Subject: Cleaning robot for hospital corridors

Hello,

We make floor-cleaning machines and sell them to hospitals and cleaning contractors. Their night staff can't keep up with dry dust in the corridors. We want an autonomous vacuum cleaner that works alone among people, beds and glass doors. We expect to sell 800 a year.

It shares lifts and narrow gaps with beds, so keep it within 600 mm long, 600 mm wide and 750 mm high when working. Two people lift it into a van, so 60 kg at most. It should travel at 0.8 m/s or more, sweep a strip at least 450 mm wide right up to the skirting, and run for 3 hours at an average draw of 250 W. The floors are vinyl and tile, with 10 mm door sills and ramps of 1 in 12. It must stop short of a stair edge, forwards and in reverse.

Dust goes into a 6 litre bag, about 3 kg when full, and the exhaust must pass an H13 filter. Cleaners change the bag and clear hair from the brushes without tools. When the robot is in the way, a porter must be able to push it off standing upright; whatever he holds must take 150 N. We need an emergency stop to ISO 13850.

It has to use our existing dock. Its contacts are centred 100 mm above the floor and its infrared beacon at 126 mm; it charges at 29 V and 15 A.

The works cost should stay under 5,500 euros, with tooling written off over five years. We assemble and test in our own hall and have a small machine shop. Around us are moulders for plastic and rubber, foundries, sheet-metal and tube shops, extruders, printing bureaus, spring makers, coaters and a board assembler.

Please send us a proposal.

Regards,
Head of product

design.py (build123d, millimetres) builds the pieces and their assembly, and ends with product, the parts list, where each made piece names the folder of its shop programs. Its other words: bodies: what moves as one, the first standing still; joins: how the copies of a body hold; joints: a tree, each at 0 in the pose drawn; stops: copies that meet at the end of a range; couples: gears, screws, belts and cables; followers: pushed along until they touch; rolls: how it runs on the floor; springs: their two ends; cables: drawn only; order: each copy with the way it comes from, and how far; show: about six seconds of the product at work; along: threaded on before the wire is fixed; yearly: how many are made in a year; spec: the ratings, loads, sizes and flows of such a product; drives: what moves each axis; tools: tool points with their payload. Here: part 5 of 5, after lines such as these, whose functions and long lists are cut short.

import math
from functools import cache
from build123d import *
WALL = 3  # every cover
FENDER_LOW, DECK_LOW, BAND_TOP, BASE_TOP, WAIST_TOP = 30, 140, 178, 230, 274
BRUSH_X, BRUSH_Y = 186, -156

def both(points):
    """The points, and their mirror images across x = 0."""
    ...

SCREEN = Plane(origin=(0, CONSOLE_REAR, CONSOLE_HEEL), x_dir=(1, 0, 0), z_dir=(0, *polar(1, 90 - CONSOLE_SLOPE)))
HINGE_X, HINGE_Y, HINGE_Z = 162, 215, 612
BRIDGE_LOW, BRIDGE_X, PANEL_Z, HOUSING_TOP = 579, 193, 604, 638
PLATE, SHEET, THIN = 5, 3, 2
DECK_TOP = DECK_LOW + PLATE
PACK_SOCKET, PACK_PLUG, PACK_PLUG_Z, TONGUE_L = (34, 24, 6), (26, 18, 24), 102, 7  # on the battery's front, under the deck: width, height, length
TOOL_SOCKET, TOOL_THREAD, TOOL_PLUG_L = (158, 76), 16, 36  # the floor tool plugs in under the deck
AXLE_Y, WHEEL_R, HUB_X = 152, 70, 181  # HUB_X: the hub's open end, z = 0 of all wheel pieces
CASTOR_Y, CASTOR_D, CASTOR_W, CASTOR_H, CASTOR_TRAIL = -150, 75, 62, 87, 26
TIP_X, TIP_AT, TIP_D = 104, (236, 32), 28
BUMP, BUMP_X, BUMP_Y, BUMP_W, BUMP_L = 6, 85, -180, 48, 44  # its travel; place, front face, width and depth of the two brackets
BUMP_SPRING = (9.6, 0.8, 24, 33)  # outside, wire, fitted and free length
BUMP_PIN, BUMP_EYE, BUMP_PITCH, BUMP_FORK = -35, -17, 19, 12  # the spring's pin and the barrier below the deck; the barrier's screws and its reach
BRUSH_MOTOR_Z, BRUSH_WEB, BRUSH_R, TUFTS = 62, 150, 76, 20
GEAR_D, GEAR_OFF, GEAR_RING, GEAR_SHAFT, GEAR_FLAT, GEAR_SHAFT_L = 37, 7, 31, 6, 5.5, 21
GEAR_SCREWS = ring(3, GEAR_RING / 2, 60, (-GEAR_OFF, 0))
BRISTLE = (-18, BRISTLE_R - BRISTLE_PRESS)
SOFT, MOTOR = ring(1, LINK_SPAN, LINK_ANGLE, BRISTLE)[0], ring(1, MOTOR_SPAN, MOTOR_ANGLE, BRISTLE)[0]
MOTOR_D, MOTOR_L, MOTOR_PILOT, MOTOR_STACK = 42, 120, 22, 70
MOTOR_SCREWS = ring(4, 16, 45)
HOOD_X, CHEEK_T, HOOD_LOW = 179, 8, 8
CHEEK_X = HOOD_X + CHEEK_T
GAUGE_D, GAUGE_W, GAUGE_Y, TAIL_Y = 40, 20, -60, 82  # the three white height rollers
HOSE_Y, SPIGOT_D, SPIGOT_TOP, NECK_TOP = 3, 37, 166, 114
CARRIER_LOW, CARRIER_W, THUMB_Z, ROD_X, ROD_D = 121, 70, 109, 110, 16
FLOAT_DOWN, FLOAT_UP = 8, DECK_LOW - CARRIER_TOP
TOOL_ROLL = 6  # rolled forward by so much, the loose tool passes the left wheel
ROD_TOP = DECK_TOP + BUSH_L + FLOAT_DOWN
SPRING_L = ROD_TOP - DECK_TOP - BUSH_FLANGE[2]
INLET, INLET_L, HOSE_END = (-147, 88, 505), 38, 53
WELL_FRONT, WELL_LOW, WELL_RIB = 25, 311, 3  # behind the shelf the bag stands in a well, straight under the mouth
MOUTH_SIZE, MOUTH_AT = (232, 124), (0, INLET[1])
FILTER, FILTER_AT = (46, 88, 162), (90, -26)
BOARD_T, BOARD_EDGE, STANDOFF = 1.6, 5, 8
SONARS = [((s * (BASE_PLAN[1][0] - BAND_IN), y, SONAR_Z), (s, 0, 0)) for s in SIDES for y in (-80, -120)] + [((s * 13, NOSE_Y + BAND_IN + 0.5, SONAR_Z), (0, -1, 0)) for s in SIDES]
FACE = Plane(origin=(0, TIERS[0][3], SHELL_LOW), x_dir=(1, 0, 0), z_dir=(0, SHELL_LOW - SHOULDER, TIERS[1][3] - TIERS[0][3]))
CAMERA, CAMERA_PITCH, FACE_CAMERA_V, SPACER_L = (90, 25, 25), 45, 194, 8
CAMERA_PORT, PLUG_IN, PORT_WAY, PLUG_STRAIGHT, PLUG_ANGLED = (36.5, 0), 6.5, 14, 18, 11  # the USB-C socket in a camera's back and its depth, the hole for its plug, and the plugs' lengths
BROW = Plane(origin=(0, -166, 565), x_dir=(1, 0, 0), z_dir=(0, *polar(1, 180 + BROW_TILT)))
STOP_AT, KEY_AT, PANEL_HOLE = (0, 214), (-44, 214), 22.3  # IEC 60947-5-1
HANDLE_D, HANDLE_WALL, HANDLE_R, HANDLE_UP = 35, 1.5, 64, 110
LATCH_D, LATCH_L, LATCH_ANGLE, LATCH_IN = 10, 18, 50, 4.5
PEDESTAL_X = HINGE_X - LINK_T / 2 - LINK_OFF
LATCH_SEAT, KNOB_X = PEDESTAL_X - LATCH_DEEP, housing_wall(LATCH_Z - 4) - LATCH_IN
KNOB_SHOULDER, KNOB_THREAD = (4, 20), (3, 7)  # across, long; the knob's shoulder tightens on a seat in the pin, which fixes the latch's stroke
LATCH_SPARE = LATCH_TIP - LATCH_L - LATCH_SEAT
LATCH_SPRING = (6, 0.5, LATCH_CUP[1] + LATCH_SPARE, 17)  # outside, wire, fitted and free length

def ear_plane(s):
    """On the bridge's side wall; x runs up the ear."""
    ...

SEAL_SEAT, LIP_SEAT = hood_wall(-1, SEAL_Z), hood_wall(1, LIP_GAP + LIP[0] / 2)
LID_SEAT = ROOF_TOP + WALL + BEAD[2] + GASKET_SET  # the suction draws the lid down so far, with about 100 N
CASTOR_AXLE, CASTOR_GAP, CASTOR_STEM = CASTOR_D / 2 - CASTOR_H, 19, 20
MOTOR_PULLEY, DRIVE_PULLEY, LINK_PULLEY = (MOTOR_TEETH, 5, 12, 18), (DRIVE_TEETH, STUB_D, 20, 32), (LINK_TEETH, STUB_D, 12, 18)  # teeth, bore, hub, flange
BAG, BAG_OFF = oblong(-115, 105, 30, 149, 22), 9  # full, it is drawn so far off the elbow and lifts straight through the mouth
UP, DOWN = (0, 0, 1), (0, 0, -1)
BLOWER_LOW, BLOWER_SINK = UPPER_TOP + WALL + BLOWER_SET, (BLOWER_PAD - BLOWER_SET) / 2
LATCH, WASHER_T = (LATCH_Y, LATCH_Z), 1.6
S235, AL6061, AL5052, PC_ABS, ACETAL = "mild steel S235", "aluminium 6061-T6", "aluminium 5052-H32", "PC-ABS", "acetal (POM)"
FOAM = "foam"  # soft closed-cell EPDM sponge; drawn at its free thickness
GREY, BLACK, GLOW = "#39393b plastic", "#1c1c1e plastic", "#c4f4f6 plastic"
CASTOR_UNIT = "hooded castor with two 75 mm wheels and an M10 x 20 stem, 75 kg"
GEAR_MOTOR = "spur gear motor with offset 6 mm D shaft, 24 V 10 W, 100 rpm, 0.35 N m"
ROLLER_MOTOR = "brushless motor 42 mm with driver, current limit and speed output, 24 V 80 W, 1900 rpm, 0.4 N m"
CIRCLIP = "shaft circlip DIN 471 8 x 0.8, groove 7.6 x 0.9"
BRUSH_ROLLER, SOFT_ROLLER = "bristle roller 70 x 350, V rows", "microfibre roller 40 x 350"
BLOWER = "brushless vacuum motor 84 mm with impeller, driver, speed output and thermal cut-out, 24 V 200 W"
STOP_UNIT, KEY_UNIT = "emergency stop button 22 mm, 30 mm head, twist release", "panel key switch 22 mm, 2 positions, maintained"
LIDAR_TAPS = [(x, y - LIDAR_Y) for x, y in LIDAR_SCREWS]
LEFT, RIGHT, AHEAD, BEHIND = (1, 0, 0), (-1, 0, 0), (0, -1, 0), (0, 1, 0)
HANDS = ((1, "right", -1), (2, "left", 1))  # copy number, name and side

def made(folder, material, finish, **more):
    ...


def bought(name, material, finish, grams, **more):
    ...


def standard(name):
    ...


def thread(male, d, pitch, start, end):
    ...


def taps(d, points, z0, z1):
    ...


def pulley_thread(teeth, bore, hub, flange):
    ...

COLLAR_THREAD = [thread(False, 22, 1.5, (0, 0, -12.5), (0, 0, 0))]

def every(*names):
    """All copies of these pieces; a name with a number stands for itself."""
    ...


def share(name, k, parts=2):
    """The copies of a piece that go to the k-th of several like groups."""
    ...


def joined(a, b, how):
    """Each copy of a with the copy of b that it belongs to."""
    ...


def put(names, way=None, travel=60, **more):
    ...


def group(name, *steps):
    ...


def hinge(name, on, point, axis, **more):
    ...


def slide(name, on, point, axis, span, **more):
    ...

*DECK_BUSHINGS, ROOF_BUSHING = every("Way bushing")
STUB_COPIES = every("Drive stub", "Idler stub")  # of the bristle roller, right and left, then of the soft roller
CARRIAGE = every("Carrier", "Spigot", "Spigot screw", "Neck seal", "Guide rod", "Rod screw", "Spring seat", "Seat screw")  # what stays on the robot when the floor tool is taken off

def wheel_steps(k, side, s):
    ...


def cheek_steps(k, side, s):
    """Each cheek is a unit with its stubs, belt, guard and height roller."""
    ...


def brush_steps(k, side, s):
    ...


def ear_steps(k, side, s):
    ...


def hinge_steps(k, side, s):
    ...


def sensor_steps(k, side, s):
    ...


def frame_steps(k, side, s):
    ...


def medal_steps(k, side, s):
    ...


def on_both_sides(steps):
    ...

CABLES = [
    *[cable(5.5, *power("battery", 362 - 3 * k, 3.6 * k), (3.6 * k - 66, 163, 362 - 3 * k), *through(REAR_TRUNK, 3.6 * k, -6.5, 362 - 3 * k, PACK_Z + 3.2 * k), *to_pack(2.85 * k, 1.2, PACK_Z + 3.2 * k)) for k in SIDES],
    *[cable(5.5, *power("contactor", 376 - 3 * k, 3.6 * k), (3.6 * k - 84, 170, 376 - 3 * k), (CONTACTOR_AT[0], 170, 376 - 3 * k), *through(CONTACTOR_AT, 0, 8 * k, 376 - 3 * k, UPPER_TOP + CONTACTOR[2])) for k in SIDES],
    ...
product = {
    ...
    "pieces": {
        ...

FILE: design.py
        "Hub": made("hub", AL6061, "#2b2b2d paint"),
        "Hub cover": made("hub_cover", AL6061, "#2b2b2d paint"),
        "Tyre": made("tyre", "rubber NR", "#2a2a2c rubber"),
        "Wheel bearing inner": standard("BEARING 6002"),
        "Wheel bearing outer": standard("BEARING 6002"),
        "Wave washer": bought("wave spring washer 15 x 22 x 0.25, 1.1 high when free, for 15 mm shaft, 35 N", "spring steel", "blackened steel", 0.39, flexible=True),
        "Wheel seal": bought("shaft seal 15 x 26 x 7", "rubber NBR", "black rubber", 4),
        "Hub screw": standard("ISO4762 M3x10"),
        "Castor bracket": made("castor_bracket", S235, "black paint"),
        "Castor screw": standard("ISO7380 M5x10"),
        "Castor stem": bought(CASTOR_UNIT, "steel", "zinc steel", 35, threads=[thread(True, 10, 1.5, (0, 0, 0), (0, 0, CASTOR_STEM))]),
        "Castor hood": bought(CASTOR_UNIT, "PA6", "black plastic", 67),
        "Castor wheel": bought(CASTOR_UNIT, "PA6", "black plastic", 51),
        "Castor nut": standard("ISO7040 M10"),
        "Left tip bracket": made("left_tip_bracket", S235, "black paint"),
        "Right tip bracket": made("right_tip_bracket", S235, "black paint"),
        "Tip screw": standard("ISO7380 M5x14"),
        "Tip nut": standard("ISO7040 M5"),
        "Tip roller": made("tip_roller", ACETAL, BLACK),
        "Tip axle": bought("shoulder screw 8 x 20, M6, ISO 7379, 12.9", "steel", "blackened steel", 15, threads=[thread(True, 6, 1, (0, 0, 0), (0, 0, -11))]),
        "Tip axle nut": standard("ISO7040 M6"),
        "Brush bracket": made("brush_bracket", S235, "black paint"),
        "Brush bracket screw": standard("ISO4762 M4x6"),
        "Brush motor": bought(GEAR_MOTOR, "steel", "zinc steel", 158, threads=taps(3, GEAR_SCREWS, 0, 4)),
        "Brush shaft": bought(GEAR_MOTOR, "steel", "steel", 7, threads=taps(3, [(0, 0)], -GEAR_SHAFT_L, 8 - GEAR_SHAFT_L)),
        "Brush motor screw": standard("ISO7380 M3x5"),
        "Brush hub": made("brush_hub", "PA6", BLACK),
        "Brush tufts": bought("side brush tuft ring 152 mm, nylon", "PA6", "#121416 plastic", 25),
        "Brush screw": bought("knurled thumb screw DIN 464 M3 x 16", "stainless steel", "stainless steel", 4.1, threads=[thread(True, 3, 0.5, (0, 0, 0), (0, 0, -16))]),
        "Carrier": made("carrier", S235, "black paint"),
        "Spigot": made("spigot", PC_ABS, BLACK),
        "Spigot screw": standard("ISO7380 M4x8"),
        "Neck seal": made("neck_seal", FOAM, "black foam"),
        "Guide bush": bought("long linear ball bush 16 x 28 x 70 with cut flange, two rows, 1230 N, 2350 N static", "bearing steel", "steel", 200),
        "Bush screw": standard("ISO4762 M4x6"),
        "Guide rod": made("guide_rod", "hardened shaft steel", "steel"),
        "Float spring": made("float_spring", "stainless steel 304", "stainless steel"),
        "Rod screw": standard("ISO4762 M8x20"),
        "Spring seat": bought("large or penny washer M8, 40 x 1.5, zinc steel", "steel", "zinc steel", 14),
        "Seat screw": standard("ISO4762 M8x12"),
        "Thumb screw": bought("knurled thumb screw DIN 464 M6 x 16", "stainless steel", "stainless steel", 29, threads=[thread(True, 6, 1, (0, 0, 0), (0, 0, -16))]),
        "Hood": made("hood", "PA6-GF30", "#3c3e42 plastic"),
        "Hood seal": made("hood_seal", "felt", "#c9c7b8 felt"),
        "Seal bar": made("seal_bar", S235, "zinc steel"),
        "Seal screw": standard("ISO7380 M3x8"),
        "Hood lip": made("hood_lip", "rubber NR", "black rubber"),
        "Left cheek": made("left_cheek", AL6061, "#303033 paint"),
        "Right cheek": made("right_cheek", AL6061, "#303033 paint"),
        "Cheek pin": bought("slotted spring pin ISO 8752 5 x 14", "spring steel", "blackened steel", 1.4),
        "Hood screw": standard("ISO4762 M4x10"),
        "Cheek screw": bought("knurled thumb screw DIN 464 M4 x 10", "stainless steel", "stainless steel", 8.5, threads=[thread(True, 4, 0.7, (0, 0, 0), (0, 0, -10))]),
        "Left guard": made("left_guard", PC_ABS, GREY),
        "Right guard": made("right_guard", PC_ABS, GREY),
        "Guard screw": standard("ISO7380 M4x30"),
        "Drive stub": made("drive_stub", "stainless steel 303", "stainless steel"),
        "Idler stub": made("idler_stub", "stainless steel 303", "stainless steel"),
        "Bristle core": bought(BRUSH_ROLLER, "PP", "white plastic", 130),
        "Bristle tufts": bought(BRUSH_ROLLER, "PA6", "#35b8cc plastic", 70),
        "Soft core": bought(SOFT_ROLLER, "PP", "grey plastic", 110),
        "Soft pile": bought(SOFT_ROLLER, "felt", "#2f8573 felt", 35),
        "Bristle pin": bought("slotted spring pin ISO 8752 3 x 16", "spring steel", "blackened steel", 0.6),
        "Soft pin": bought("slotted spring pin ISO 8752 3 x 16", "spring steel", "blackened steel", 0.6),
        "Bristle bearing inner": standard("BEARING 608"),  # all four are 608-2RS with clearance C3, of which the pressed stubs take half
        "Bristle bearing outer": standard("BEARING 608"),
        "Soft bearing inner": standard("BEARING 608"),
        "Soft bearing outer": standard("BEARING 608"),
        "Bearing plate": made("bearing_plate", S235, "zinc steel"),
        "Bearing plate screw": standard("ISO7380 M3x8"),
        "Bristle circlip": bought(CIRCLIP, "spring steel", "blackened steel", 0.24, flexible=True),
        "Soft circlip": bought(CIRCLIP, "spring steel", "blackened steel", 0.24, flexible=True),
        "Roller motor": bought(ROLLER_MOTOR, "steel", "black steel", 750, threads=taps(3, MOTOR_SCREWS, 0, -7)),
        "Roller rotor": bought(ROLLER_MOTOR, "steel", "steel", 180),
        "Motor screw": standard("ISO4762 M3x10"),
        "Motor pulley": bought("timing pulley HTD 3M, 16 teeth, 9 mm belt, bore 5", "aluminium 6061", "aluminium", 7, threads=pulley_thread(*MOTOR_PULLEY)),
        "Drive pulley": bought("timing pulley HTD 3M, 30 teeth, 9 mm belt, bore 6", "aluminium 6061", "aluminium", 25, threads=pulley_thread(*DRIVE_PULLEY)),
        "Link pulley": bought("timing pulley HTD 3M, 16 teeth, 9 mm belt, bore 6", "aluminium 6061", "aluminium", 6.5, threads=pulley_thread(*LINK_PULLEY)),
        "Set screw": standard("ISO4026 M3x3"),
        "Motor belt": bought("timing belt HTD 3M, 9 wide, endless, 213 long", "rubber", "black rubber", 5),
        "Link belt": bought("timing belt HTD 3M, 9 wide, endless, 159 long", "rubber", "black rubber", 4),
        "Height roller": made("height_roller", ACETAL, "white plastic"),
        "Height washer": standard("ISO7089 M6"),
        "Height axle": bought("slotted shoulder screw DIN 923, 8 x 20, M6", "steel", "steel", 12, threads=[thread(True, 6, 1, (0, 0, 0), (0, 0, -9))]),
        "Tail axle": bought("shoulder screw 8 x 30, M6, ISO 7379, 12.9", "steel", "blackened steel", 19, threads=[thread(True, 6, 1, (0, 0, 0), (0, 0, -11))]),
        "Tail nut": standard("ISO7040 M6"),
        "Spigot lip": made("spigot_lip", FOAM, "black foam"),
        "Hose socket": made("hose_socket", PC_ABS, BLACK),
        "Socket screw": standard("ISO4762 M4x10"),
        "Hose": bought("vacuum hose, polyurethane, 36 bore", "TPU", "#6b6f73 plastic", 160),
        "Hose clip": bought("worm drive hose clip 32-50, 9 wide, DIN 3017", "stainless steel", "stainless steel", 18),
        "Elbow": bought("vacuum hose elbow 38 mm, 90 degrees", "ABS", "black plastic", 22),
        "Bin": made("bin", PC_ABS, BLACK),
        "Bin gasket": made("bin_gasket", FOAM, "black foam"),
        "Bin screw": standard("ISO4762 M4x10"),
        "Bypass valve": bought("vacuum relief valve for a 24 mm hole, opens at 5 kPa", "PP", "grey plastic", 9),
        "Pressure sensor": bought("suction pressure sensor in push-in rubber sleeve, 0 to 10 kPa, 5 V", "rubber", "black rubber", 5),
        "Dust bag": bought("microfibre dust bag 6 L with collar", "fabric", "#e8e6df fabric", 60, flexible=True),
        "Filter": bought("HEPA H13 filter cassette 46 x 88 x 162", "PP", "#2a72b5 plastic", 150),
        "Rim": made("rim", PC_ABS, GREY),
        "Lid": made("lid", PC_ABS, GREY),
        "Lid plug": made("lid_plug", PC_ABS, GREY),
        "Lid gasket": made("lid_gasket", FOAM, "black foam"),
        "Muffler": made("muffler", PC_ABS, BLACK),
        "Muffler screw": standard("ISO4762 M4x8"),
        "Muffler foam": bought("open-cell acoustic foam block", "foam", "#55585c foam", 8),
        "Blower pad": made("blower_pad", FOAM, "black foam"),
        "Blower": bought(BLOWER, "aluminium", "zinc steel", 640),
        "Impeller": bought(BLOWER, "aluminium", "aluminium", 110),
        "Wheel driver": bought("dual servo driver for hub motors, 24 V, 2 x 15 A, 30 A peak, CAN, with a safe stop input and dynamic brake relays", "aluminium", "#23262b paint", 430),
        "Driver screw": standard("ISO4762 M4x6"),
        "Contactor": bought("DC contactor 24 V coil, 60 A, with auxiliary contact", "PA6", "#d8d4c6 plastic", 160),
        "Contactor screw": standard("ISO4762 M4x6"),
        "Standoff": bought("hexagon standoff M3 x 8, male and female", "brass", "brass", 1.5, threads=[thread(True, 3, 0.5, (0, 0, 0), (0, 0, -PLATE)), thread(False, 3, 0.5, (0, 0, STANDOFF), (0, 0, 2))]),
        "Power board": made("power_board", "FR4", "green plastic"),
        "Control board": made("control_board", "FR4", "green plastic"),
        "Board screw": standard("ISO4762 M3x6"),
        "Computer": bought("fanless navigation computer 12 V 25 W with radio", "aluminium", "#8d9298 paint", 950),
        "Computer screw": standard("ISO4762 M4x6"),
        "Lidar bracket": made("lidar_bracket", S235, "black paint"),
        "Lidar bracket screw": standard("ISO4762 M4x6"),
        "Lidar": bought("2D lidar, 25 m, 12 V 4 W", "PC", "#101012 plastic", 190, threads=taps(3, LIDAR_TAPS, 0, 6)),
        "Lidar screw": standard("ISO4762 M3x6"),
        "Sonar": bought("ultrasonic sensor 16 mm in rubber sleeve, 5 V", "rubber", "#0c0c0d rubber", 9),
        "Drop bracket": made("drop_bracket", S235, "black paint"),
        "Drop bracket screw": standard("ISO4762 M4x6"),
        "Rear drop bracket": made("rear_drop_bracket", S235, "black paint"),
        "Rear bracket screw": standard("ISO4762 M4x6"),
        "Drop sensor": bought("time-of-flight drop sensor 5 V", "ABS", "black plastic", 3),
        "Drop sensor screw": standard("ISO7380 M3x6"),
        "Way bushing": bought("rubber grommet for a 15 mm hole", "rubber", "black rubber", 0.4),
        "Trunk bushing": bought("rubber grommet for a 28 mm hole", "rubber", "black rubber", 0.8),
        "Sensor bushing": bought("rubber grommet for a 10 mm hole", "rubber", "black rubber", 0.25),
        "Tool socket": bought("circular panel socket M16, 5 poles, 7 A", "brass", "nickel", 14, threads=[thread(True, TOOL_THREAD, 1, (0, 0, 0), (0, 0, -15))]),
        "Tool socket nut": bought("panel nut M16 x 1", "brass", "nickel", 1.7, threads=[thread(False, TOOL_THREAD, 1, (0, 0, 0), (0, 0, 2.5))]),
        "Tool plug": bought("circular cable plug M16 with cord clamp, 5 poles, 7 A", "brass", "nickel", 22, threads=[thread(False, TOOL_THREAD, 1, (0, 0, 2.5), (0, 0, 9))]),
        "Fender": made("fender", PC_ABS, GREY),
        "Fender screw": bought("slotted shoulder screw DIN 923, 8 x 4, M6", "steel", "steel", 6, threads=[thread(True, 6, 1, (0, 0, 0), (0, 0, -9))]),
        "Bumper bracket": made("bumper_bracket", S235, "black paint"),
        "Bumper bracket screw": standard("ISO4762 M4x8"),
        "Bumper switch": bought("fork light barrier, 5 mm gap, 5 V", "PC", "black plastic", 3),
        "Bumper switch screw": standard("ISO4762 M3x6"),
        "Bumper pin": standard("ISO4762 M6x20"),
        "Bumper spring": made("bumper_spring", "stainless steel 304", "stainless steel"),
        "Sonar band": made("sonar_band", PC_ABS, "#201f21 plastic"),
        "Band screw": standard("ISO7380 M4x8"),
        "Base cover": made("base_cover", PC_ABS, GREY),
        "Belly tray": made("belly_tray", PC_ABS, GREY),
        "Light guide": made("light_guide", "PC", GLOW),
        "LED tape": bought("RGB LED tape 10 mm, 5 V 6 W", "PET", "white plastic", 25, flexible=True),
        "Front shell": made("front_shell", PC_ABS, GREY),
        "Rear shell": made("rear_shell", PC_ABS, GREY),
        "Front shell screw": standard("ISO4762 M4x14"),
        "Rear shell screw": standard("ISO4762 M4x14"),
        "Face window": made("face_window", "acrylic", "#18181a plastic"),
        "Window magnet": standard("MAGNET 10x2"),
        "Shell magnet": standard("MAGNET 10x2"),
        "Eye lens": made("eye_lens", "PC", GLOW),
        "Eye board": made("eye_board", "FR4", "black plastic"),
        "Eye screw": standard("TAPPING 2.9x9.5"),
        "Medallion": made("medallion", "ABS", "#c4c4c6 paint"),
        "Medallion screw": standard("ISO7380 M3x14"),
        "Medallion nut": standard("ISO10511 M3"),
        "Speaker": bought("loudspeaker 50 mm, 8 ohm 1 W", "steel", "black steel", 25),
        "Camera mount": made("camera_mount", AL5052, "aluminium"),
        "Mount screw": standard("ISO4762 M4x8"),
        "Depth camera": bought("depth camera 90 x 25 x 25, USB, 5 V 2.5 W", "aluminium", "#0e0e10 plastic", 72, threads=taps(3, both([(CAMERA_PITCH / 2, 0)]), 0, 5)),
        "Camera plug": bought("USB Type-C plug, angled, moulded on its lead", "PVC", "black plastic", 2.5),
        "Face plug": bought("USB Type-C plug, straight, moulded on its lead", "PVC", "black plastic", 3),
        "Camera pod": made("camera_pod", PC_ABS, "#2e2e30 plastic"),
        "Pod insert": standard("INSERT M3x4"),
        "Brow screw": standard("ISO4762 M3x6"),
        "Camera spacer": bought("spacer sleeve 6 x 3.2 x 8", "aluminium", "aluminium", 0.5),
        "Face screw": standard("ISO4762 M3x14"),
        "Ear plate": made("ear_plate", S235, "#2e2e30 paint"),
        "Ear plate screw": standard("ISO10642 M3x6"),
        "Ear screw": standard("ISO7380 M3x6"),
        "Console": made("console", PC_ABS, "#2e2e30 plastic"),
        "Console screw": standard("ISO7380 M4x8"),
        "Touchscreen": bought("touchscreen module 10.1 inch, 12 V 5 W", "glass", "#5d6873 plastic", 330),
        "Bridge": made("bridge", PC_ABS, "#2e2e30 plastic"),
        "Bridge screw": standard("ISO7380 M4x8"),
        "Stop legend": bought("emergency stop legend plate 45 mm", "PC", "yellow plastic", 2),
        "Stop body": bought(STOP_UNIT, "PA6", "#e8a020 plastic", 14, threads=[thread(True, 22, 1.5, (0, 0, -13), (0, 0, -0.5))]),
        "Stop head": bought(STOP_UNIT, "PA6", "red plastic", 9),
        "Stop contacts": bought("contact block with fixing collar M22, 2 NC, 10 A", "PA6", "grey plastic", 30, threads=COLLAR_THREAD),
        "Key body": bought(KEY_UNIT, "zinc", "chrome", 24, threads=[thread(True, 22, 1.5, (0, 0, -13), (0, 0, -0.5))]),
        "Key": bought(KEY_UNIT, "zinc", "#2a3fa8 plastic", 12),
        "Key contacts": bought("contact block with fixing collar M22, 1 NO, 10 A", "PA6", "grey plastic", 22, threads=COLLAR_THREAD),
        "Pedestal": made("pedestal", "steel C45", "#303033 paint"),
        "Pedestal bolt": standard("ISO7380 M5x25"),
        "Pedestal nut": standard("ISO7040 M5"),
        "Stop pin": bought("grooved pin ISO 8745 8 x 20, half-length grooves", "steel", "steel", 7.8),
        "Latch pin": made("latch_pin", "stainless steel 303", "stainless steel"),
        "Latch spring": made("latch_spring", "stainless steel 304", "stainless steel"),
        "Latch knob": bought("shoulder screw 4 x 20, M3, with knurled thumb head", "steel", "#2a3fa8 paint", 9.5, threads=[thread(True, KNOB_THREAD[0], 0.5, (0, 0, -KNOB_SHOULDER[1]), (0, 0, -KNOB_SHOULDER[1] - KNOB_THREAD[1]))]),
        "Pivot screw": bought("shoulder screw 10 x 16, M8, ISO 7379, 12.9", "steel", "blackened steel", 24, threads=[thread(True, 8, 1.25, (0, 0, 0), (0, 0, -13))]),
        "Pivot bush": bought("flanged composite bush 10 x 12 x 7, flange 18", "mild steel strip with sintered bronze and PTFE lining", "tin-plated steel", 2.87),
        "Pivot washer": standard("ISO7089 M10"),
        "Hinge link": made("hinge_link", "stainless steel 304", "stainless steel"),
        "Handle plug": made("handle_plug", AL6061, "#303033 paint"),
        "Handle": made("handle", S235, "#3e3e40 paint"),
        "Handle grip": bought("foam grip tube for 35 mm tube, 3 mm wall, cut to length", "foam", "#4a4a4c foam", 60),
        "Handle pin": bought("slotted spring pin ISO 8752 5 x 35", "spring steel", "blackened steel", 3),
        "Handle sensor": bought("flat inductive proximity switch, 5 mm, 5 V", "PA6", "#d06a1c plastic", 4),
        "Sensor screw": standard("ISO7380 M3x6"),
    },
    "bodies": {
        "frame": every("Deck"),
        **{f"{side} wheel": every(*[f"{name}-{k}" for name in ("Hub", "Hub cover", "Tyre", "Wheel rotor", "Encoder ring", "Wheel seal")]) + share("Wheel bearing outer", k) + share("Hub screw", k) for k, side, _ in HANDS},
        **{f"{side} brush": every(f"Brush shaft-{k}", f"Brush hub-{k}", f"Brush tufts-{k}", f"Brush screw-{k}") for k, side, _ in HANDS},
        **{f"{side} {name}": [f"{piece}-{k}"] for k, side, _ in HANDS for name, piece in (("castor wheel", "Castor wheel"), ("tip roller", "Tip roller"), ("height roller", "Height roller"))},
        "castor": every("Castor hood"),
        "bumper": every("Fender"),
        "tool": CARRIAGE + every("Thumb screw", "Cheek pin", "Hood", "Hood seal", "Seal bar", "Seal screw", "Hood lip", "Left cheek", "Right cheek", "Hood screw", "Cheek screw", "Left guard", "Right guard", "Guard screw",
                                 "Bristle bearing outer", "Soft bearing outer", "Bearing plate", "Bearing plate screw", "Roller motor", "Motor screw", "Motor belt", "Link belt", "Height washer", "Height axle", "Tail axle", "Tail nut"),
        "roller motor": every("Roller rotor", "Motor pulley", "Set screw-1"),
        "bristle roller": STUB_COPIES[:2] + every("Bristle core", "Bristle tufts", "Bristle pin", "Bristle bearing inner", "Bristle circlip", "Drive pulley", "Link pulley-1", "Set screw-2", "Set screw-3"),
        "soft roller": STUB_COPIES[2:] + every("Soft core", "Soft pile", "Soft pin", "Soft bearing inner", "Soft circlip", "Link pulley-2", "Set screw-4"),
        "tail roller": every("Height roller-3"),
        "blower": every("Impeller"),
        "handle": every("Handle", "Handle grip", "Handle plug", "Hinge link", "Handle pin", "Pivot bush"),
        "latch": every("Latch pin", "Latch knob"),
        "lid": every("Lid", "Lid plug", "Lid gasket"),
        "stop button": every("Stop head"),
        "key": every("Key"),
    },
    "joins": [
        *joined("Wheel stator", "Axle", "press"), *[[share("Wheel bearing inner", k)[0], f"Axle-{k}", "press"] for k, _, _ in HANDS], *joined("Encoder head", "Wheel stator", "glue"), *joined("Encoder ring", "Hub cover", "glue"),
        *joined("Wheel rotor", "Hub", "glue"), *joined("Tyre", "Hub", "glue"), *joined("Wheel seal", "Hub cover", "press"),
        *[[dowel, f"Axle block-{k % 2 + 1}", "press"] for k, dowel in enumerate(every("Block dowel"))],
        *[[bearing, f"{seat}-{k}", "press"] for k, _, _ in HANDS for bearing, seat in zip(share("Wheel bearing outer", k), ("Hub cover", "Hub"))],
        *joined("Brush tufts", "Brush hub", "glue"), *joined("Battery pad", "Battery tub", "glue"), *joined("Hood lip", "Hood", "glue"), *joined("Neck seal", "Spigot", "glue"),
        *[[pin, f"{side.title()} cheek-1", "press"] for k, side, _ in HANDS for pin in share("Cheek pin", k)],
        *[[piece, stub, "press"] for names in (("Bristle pin", "Soft pin"), ("Bristle bearing inner", "Soft bearing inner")) for piece, stub in zip(every(*names), STUB_COPIES)],
        *[[nut, f"{side.title()} side frame-1", "crimp"] for k, side, _ in HANDS for nut in every("Rivet nut")[k - 1::2]],
        *joined("Battery plug", "Battery", "press"), *joined("Dock plug", "Dock contacts", "press"), *joined("Handle grip", "Handle", "press"),
        *joined("Hose", "Hose socket", "press"), *joined("Hose", "Elbow", "press"), *joined("Hose clip", "Hose", "clamp"), *joined("Elbow", "Bin", "glue"), *joined("Dust bag", "Elbow", "press"), *joined("Filter", "Blower pad-2", "press"),
        *joined("Bypass valve", "Bin", "press"), *joined("Pressure sensor", "Bin", "press"), *joined("Bin gasket", "Bin", "glue"), *joined("Rim", "Top plate", "glue"), *joined("Lid plug", "Lid", "glue"), *joined("Lid gasket", "Lid plug", "glue"),
        *joined("Blower pad", "Blower", "glue"), *joined("Blower pad-1", "Muffler", "glue"), *joined("Muffler foam", "Muffler", "glue"),
        *joined("Sonar", "Sonar band", "press"), *joined("Light guide", "Belly tray", "glue"), *joined("LED tape", "Light guide", "glue"),
        *joined("Window magnet", "Face window", "glue"), *joined("Shell magnet", "Front shell", "glue"), *joined("Window magnet", "Shell magnet", "magnet"), *joined("Eye lens", "Face window", "glue"),
        *joined("Speaker", "Front shell", "glue"), *joined("Touchscreen", "Console", "glue"),  # speakers and screen on foam tape, which peels
        *joined("Pod insert", "Camera pod", "press"),  # melted in with a hot tip

        *[[bush, "Deck-1", "press"] for bush in DECK_BUSHINGS], *joined("Trunk bushing", "Upper plate", "press"), *joined(ROOF_BUSHING, "Top plate", "press"), *joined("Sensor bushing", "Top plate", "press"),
        *[[plug, camera, "press"] for plug, camera in zip(every("Camera plug", "Face plug"), every("Depth camera"))],
        *joined("Stop pin", "Pedestal", "press"), *joined("Pivot bush", "Hinge link", "press"), *joined("Handle pin", "Hinge link", "press"),
    ],
    "joints": [
        *[hinge(f"{side} wheel", "frame", (s * HUB_X, AXLE_Y, WHEEL_R), LEFT) for _, side, s in HANDS],
        *[hinge(f"{side} brush", "frame", (s * BRUSH_X, BRUSH_Y, BRUSH_MOTOR_Z), (0, 0, -s)) for _, side, s in HANDS],
        hinge("castor", "frame", (0, CASTOR_Y, CASTOR_H), UP),
        *[hinge(f"{side} castor wheel", "castor", (s * CASTOR_GAP, CASTOR_Y - CASTOR_TRAIL, CASTOR_D / 2), LEFT) for _, side, s in HANDS],
        *[hinge(f"{side} tip roller", "frame", (s * (TIP_X + GAUGE_W / 2), *TIP_AT), LEFT) for _, side, s in HANDS],
        slide("bumper", "frame", (0, BUMP_Y, DECK_LOW - WALL), BEHIND, (0, BUMP)),
        slide("tool", "frame", (0, HOSE_Y, DECK_TOP), UP, (-FLOAT_DOWN, FLOAT_UP)),
        # both rollers sweep forward, against the travel: the soft one feeds the bristles, and these throw the dirt up round the hood to its spigot
        hinge("roller motor", "tool", (HOOD_X, *MOTOR), RIGHT), hinge("bristle roller", "tool", (0, *BRISTLE), RIGHT), hinge("soft roller", "tool", (0, *SOFT), RIGHT),
        *[hinge(f"{side} height roller", "tool", (s * (CHEEK_X + GAUGE_W / 2), GAUGE_Y, GAUGE_D / 2), LEFT) for _, side, s in HANDS],
        hinge("tail roller", "tool", (0, TAIL_Y, GAUGE_D / 2), LEFT),
        hinge("blower", "frame", (*FILTER_AT, BLOWER_LOW), UP),
        hinge("handle", "frame", (0, HINGE_Y, HINGE_Z), RIGHT, range=(0, HANDLE_UP), holds_by=["Latch pin-1", "Hinge link-1"]),  # folded it lies on its stops, raised it is latched
        slide("latch", "frame", (-PEDESTAL_X, *LATCH), RIGHT, (-LATCH_SPARE, LATCH_IN)),  # a hand pulls the knob before the handle folds
        slide("lid", "frame", (*MOUTH_AT, LID_SEAT), UP, (0, 120), loose=True),
        slide("stop button", "frame", (*STOP_AT, PANEL_Z), DOWN, (0, 5), holds_by=["Stop head-1", "Stop body-1"]),
        hinge("key", "frame", (*KEY_AT, PANEL_Z), UP, range=(-90, 0), holds_by=["Key-1", "Key body-1"]),
    ],
    "stops": [{"joint": "tool", "at": -FLOAT_DOWN, "between": ["Spring seat-1", "Guide bush-1"]}, {"joint": "tool", "at": FLOAT_UP, "between": ["Carrier-1", "Deck-1"]},
              {"joint": "bumper", "at": 0, "between": ["Fender-1", "Fender screw-1"]}, {"joint": "bumper", "at": BUMP, "between": ["Fender-1", "Bumper bracket-1"]},
              *[{"joint": "handle", "at": end, "between": ["Hinge link-1", "Stop pin-1"]} for end in (0, HANDLE_UP)],
              {"joint": "latch", "at": -LATCH_SPARE, "between": ["Latch pin-1", "Pedestal-1"]}, {"joint": "latch", "at": LATCH_IN, "between": ["Latch knob-1", "Bridge-1"]}],
    "couples": [{"follows": "bristle roller", "drive": "roller motor", "between": ["Drive pulley-1", "Motor pulley-1"], "belt": "Motor belt-1"},
                {"follows": "soft roller", "drive": "bristle roller", "between": ["Link pulley-2", "Link pulley-1"], "belt": "Link belt-1"}],
    "followers": [{"joint": "latch", "between": ["Latch pin-1", "Hinge link-1"], "toward": 1}],
    "springs": [{"copy": "Latch spring-1", "from": ["latch", (-LATCH_SEAT - LATCH_SPRING[2], *LATCH)], "to": ["frame", (-LATCH_SEAT, *LATCH)]},
                *[{"copy": f"Float spring-{k}", "from": ["frame", (s * ROD_X, HOSE_Y, ROD_TOP - SPRING_L)], "to": ["tool", (s * ROD_X, HOSE_Y, ROD_TOP)]} for k, _, s in HANDS],
                *[{"copy": f"Bumper spring-{k}", "from": ["frame", (s * BUMP_X, BUMP_Y, DECK_LOW + BUMP_PIN)], "to": ["bumper", (s * BUMP_X, BUMP_Y - BUMP_SPRING[2], DECK_LOW + BUMP_PIN)]} for k, _, s in HANDS]],
    "drives": [*[{"joint": f"{side} wheel", "by": [f"Wheel stator-{k}", f"Wheel rotor-{k}"], "rated": 4.5, "peak": 12, "speed": 820, "brake": False} for k, side, _ in HANDS],
               *[{"joint": f"{side} brush", "by": [f"Brush motor-{k}", f"Brush shaft-{k}"], "rated": 0.35, "peak": 1.2, "speed": 600, "brake": False} for k, side, _ in HANDS],
               {"joint": "roller motor", "by": ["Roller motor-1", "Roller rotor-1"], "rated": 0.4, "peak": 1, "speed": 11400, "brake": False},
               {"joint": "blower", "by": ["Blower-1", "Impeller-1"], "rated": 0.08, "peak": 0.12, "speed": 120000, "brake": False}],
    "tools": [{"on": "Bin-1", "at": (*MOUTH_AT, WELL_LOW + WALL), "payload_kg": 3}],
    "rolls": {"along": AHEAD, "wheels": [[f"{side} {joint}", f"{piece}-{k}"] for k, side, _ in HANDS for joint, piece in (("wheel", "Tyre"), ("castor wheel", "Castor wheel"), ("height roller", "Height roller"))] + [["tail roller", "Height roller-3"]]},
    "cables": CABLES,
    # Screws without a lock nut are set with threadlocker where they go into metal only, save the thumb screws, which are undone by hand; those that bear on PC-ABS have a nylon patch.
    # Service: the bag, and after it the filter, lift out under the lid. With its plug and two thumb screws out, the floor tool slides out to the left on its own rollers;
    # two more thumb screws free its right cheek, and both rollers slide off their stubs. One thumb screw frees each side brush. The rear shell slides off alone, after its four screws, and bares the fuses and the power board;
    # the face window comes off its magnets with a suction cup and bares the front shell's screws. For work on the deck, the upper body lifts off its six posts in one piece, and then the base cover.
    # The battery is changed on a workshop lift: with the floor tool out and the battery's and the dock's plugs drawn, it is lowered with its tub, which no other lead crosses.
    "order": [
        *on_both_sides(wheel_steps), *on_both_sides(brush_steps), *on_both_sides(ear_steps), *on_both_sides(hinge_steps), *on_both_sides(frame_steps), *on_both_sides(cheek_steps), *on_both_sides(sensor_steps),
        group("castor", put("Castor bracket"), put("Castor stem, Castor hood, Castor wheel", DOWN), put("Castor nut", UP, 100)),
        group("lidar", put("Lidar bracket"), put("Lidar", UP), put("Lidar screw", DOWN, 80)),
        group("tub", put("Battery tub"), put("Battery pad", UP, 100), put("Dock contacts, Dock receiver", BEHIND, 20), put("Dock screw, Receiver screw", BEHIND, 20),
              put("Left tip bracket, Right tip bracket", DOWN), put("Tip screw", UP, 100), put("Tip nut", DOWN), put("Battery", UP, 100),
              *[put(f"{name}-{k}", (way * s, 0, 0), 40) for k, _, s in HANDS for name, way in (("Tip roller", 1), ("Tip axle", 1), ("Tip axle nut", -1))]),
        *[group(f"{side} axle block", put(f"Axle block-{k}"), put(every("Block dowel")[k - 1::2], UP, 20)) for k, side, _ in HANDS],
        group("carrier", put("Carrier"), put("Spigot", DOWN), put("Spigot screw", DOWN, 20), put("Neck seal", DOWN, 20)),
        group("floor tool", put("Hood"), put("Hood seal", -SEAL_SEAT.z_dir, 20), put("Seal bar", -SEAL_SEAT.z_dir, 20), put("Seal screw", SEAL_SEAT.z_dir, 20), put("Hood lip", -LIP_SEAT.z_dir, 20),
              put("Height roller-3", BEHIND), put("Tail axle", LEFT, 220), put("Tail nut", RIGHT, 220), put("@left cheek", LEFT, MOTOR_L + 10), put("Hood screw", RIGHT, 20),
              put("Bristle core, Bristle tufts", RIGHT, 360), put("Soft core, Soft pile", RIGHT, 360), put("@right cheek", RIGHT), put("Cheek screw", LEFT, 20)),
        group("sonar band", put("Sonar band"), *[put(f"Sonar-{k + 1}", way, 30) for k, (_, way) in enumerate(SONARS)]),
        group("belly", put("Belly tray"), put("Light guide", UP), put("LED tape", UP)),
        group("blower", put("Blower, Impeller"), put("Blower pad-1", DOWN, 20), put("Blower pad-2", UP, 20)),
        group("brow pod", put("Camera pod-1"), put(share("Pod insert", 1, 3), -BROW.z_dir, 20)),
        group("front cameras", put("Camera mount"), put("Depth camera-1", BROW.z_dir), put("@brow pod", BROW.z_dir), put("Brow screw", -BROW.z_dir, 60), put("Camera plug-1", path=[tuple(-BROW.z_dir * (PLUG_IN + 1)), (0, 20, 0)]),
              put("Camera spacer", FACE.z_dir), put("Depth camera-4", FACE.z_dir), put("Face screw", -FACE.z_dir, 40), put("Face plug", -FACE.z_dir, 20)),
        group("hose", put("Hose"), put("Hose clip-1", DOWN, 20), put("Hose clip-2", BEHIND, 20)),
        group("top", put("Bin"), put("Bin gasket", UP), put("Top plate", UP), put(f"{ROOF_BUSHING}, Sensor bushing", UP, 20),
              put("Bin screw", DOWN, 280), put("Elbow", RIGHT), put("@hose", AHEAD, 150), put("Bypass valve, Pressure sensor", DOWN, 100), put("@front cameras", DOWN), put("Mount screw", DOWN, 90),
              put("@right frame", RIGHT, 100), put("@left frame", LEFT, 100), put("Frame head screw", DOWN, 20)),
        group("front shell", put("Front shell"), put("Shell magnet", FACE.z_dir, 20), *on_both_sides(medal_steps)),
        group("face", put("Face window"), put("Eye lens, Window magnet", -FACE.z_dir, 20), put("Eye board", -FACE.z_dir, 20), put("Eye screw", -FACE.z_dir, 20)),
        group("bridge", put("Bridge"), *[put(f"@{side} ear", ear_plane(s).z_dir, 20) for _, side, s in HANDS], *[put(share("Ear screw", k) + [f"Camera plug-{k + 1}"], -ear_plane(s).z_dir, 20) for k, _, s in HANDS],
              put("Stop legend", UP, 20), put("Stop body, Stop head", UP, 30), put("Key body, Key", UP, 30), put("Stop contacts, Key contacts", DOWN, 40)),
        group("handle", put("Handle"), put("Handle grip", along="Handle-1")),
        group("lid", put("Lid plug"), put("Lid gasket", DOWN), put("Lid", UP, 40)),
        put("Deck"), put(DECK_BUSHINGS + every("Tool socket"), UP, 20), put("Tool socket nut", DOWN, 20), put("Post", UP), put("Post foot bolt", DOWN, 30),
        put("@right axle block, @left axle block", DOWN, 100), put("Block bolt", UP, 30), put("@right wheel, @left wheel", DOWN, 150), put("Axle cap", DOWN), put("Cap bolt", DOWN),
        put("@right bumper seat, @left bumper seat", DOWN, 140), put("Bumper bracket screw", DOWN, 140), put("@right brush drive, @left brush drive", DOWN, 140), put("Brush bracket screw", DOWN, 140),
        put("Guide bush", UP), put("Bush screw", UP, 80), put("Float spring", UP, 80), put("Guide rod", UP, 100), put("Spring seat", UP, 20), put("Seat screw", UP, 20), put("@carrier", DOWN, 140), put("Rod screw", DOWN, 140),
        put("Spigot lip", UP), put("Hose socket", UP), put("Socket screw", UP, 160), put("Battery strap", UP, 120), put("Strap screw", UP, 30), put("Wheel driver", UP), put("Driver screw", UP),
        put("@lidar", UP), put("Lidar bracket screw", UP, 140), put("@right drop sensor, @left drop sensor", UP), put("Drop bracket screw", UP),
        put("Fender", AHEAD, 200), put("Fender screw", DOWN, 140), put("@castor", DOWN, 140), put("Castor screw", DOWN, 140),
        put("@sonar band", UP, 140), put("Band screw", UP), put("Base cover", UP, 170), put("@belly", UP), put("Upper plate", UP), put("Trunk bushing", UP, 20), put("Post head bolt", UP, 30),
        put("Computer, Muffler, Contactor", UP), put("Computer screw, Muffler screw, Contactor screw", UP, 110), put("Muffler foam", UP, 110), put("@blower", UP, 110),
        put("Standoff", UP, 20), put("Power board, Control board", UP), put("Board screw", UP, 20), put("@top", UP, 260), put("Frame foot screw", UP, 320), put("Rim", UP),
        put("@front shell", AHEAD, 260), put("Front shell screw", AHEAD, 90), put("@face", FACE.z_dir, 40),
        put("Console", UP), put("Console screw", UP, 80), put("Touchscreen", SCREEN.z_dir, 30),
        put("Handle sensor, @right rear drop sensor, @left rear drop sensor", UP), put("Sensor screw, Rear bracket screw", UP), put("@right hinge, @left hinge", UP), put("Pedestal bolt", UP), put("Pedestal nut", DOWN, 15),
        put("@bridge", UP, 140), put("Bridge screw", UP, 40), put("Latch knob", LEFT, 30),
        put("Handle plug", AHEAD), put("@handle", AHEAD), put(share("Handle pin", 1), RIGHT, 60), put(share("Handle pin", 2), LEFT, 60),  # each plug is clocked by its link, and its cone leads the tube on
        put("@tub", DOWN, 240), put("Tub screw", DOWN, 100), put("Battery plug", AHEAD, TONGUE_L + 1), put("Dock plug", UP, TONGUE_L + 1), put("Rear shell", BEHIND, 280), put("Rear shell screw", BEHIND, 80),
        put("@floor tool", path=[(0, -TOOL_ROLL, 0), (450, 0, 0)], aside={copy: (0, 0, FLOAT_UP) for copy in CARRIAGE}), put("Thumb screw-1", RIGHT, 40), put("Thumb screw-2", LEFT, 40), put("Tool plug", DOWN, 15),
        put("Filter", path=[(0, 0, 10), (0, MOUTH_AT[1] - FILTER_AT[1], 0), (0, 0, 230)]), put("Dust bag", path=[(BAG_OFF, 0, 0), (0, 0, 290)]), put("@lid", UP, 80), put("@right brush, @left brush", DOWN), put("Brush screw", DOWN),
    ],
    "show": [{"light": True, "seconds": 0.5},
             {"move": {"roll": 600, "right brush": 720, "left brush": 720, "roller motor": 2700, "blower": 3600}, "seconds": 3, "steady": True},
             {"move": {"tool": 10}, "seconds": 0.5}, {"move": {"tool": 0, "handle": HANDLE_UP}, "seconds": 1.5},
             {"move": {"roll": 0, "right brush": 1080, "left brush": 1080, "roller motor": 4050}, "seconds": 1.5, "steady": True}, {"move": {"handle": 0}, "seconds": 1}],
    "spec": {"size": [521, None, 655], "grams": 53000, "volts": 25.6, "watts": 250, "run_hours": 3,  # 482 wide without the bristles; the watts are a run's mean
             "loads": [{"joint": "handle", "newtons": 150}],
             "flows": [{"of": "air", "bar": 0.035, "in": (0, HOSE_Y, 90), "out": (INLET[0] + 35, *INLET[1:]), "bore": 28}]},
}
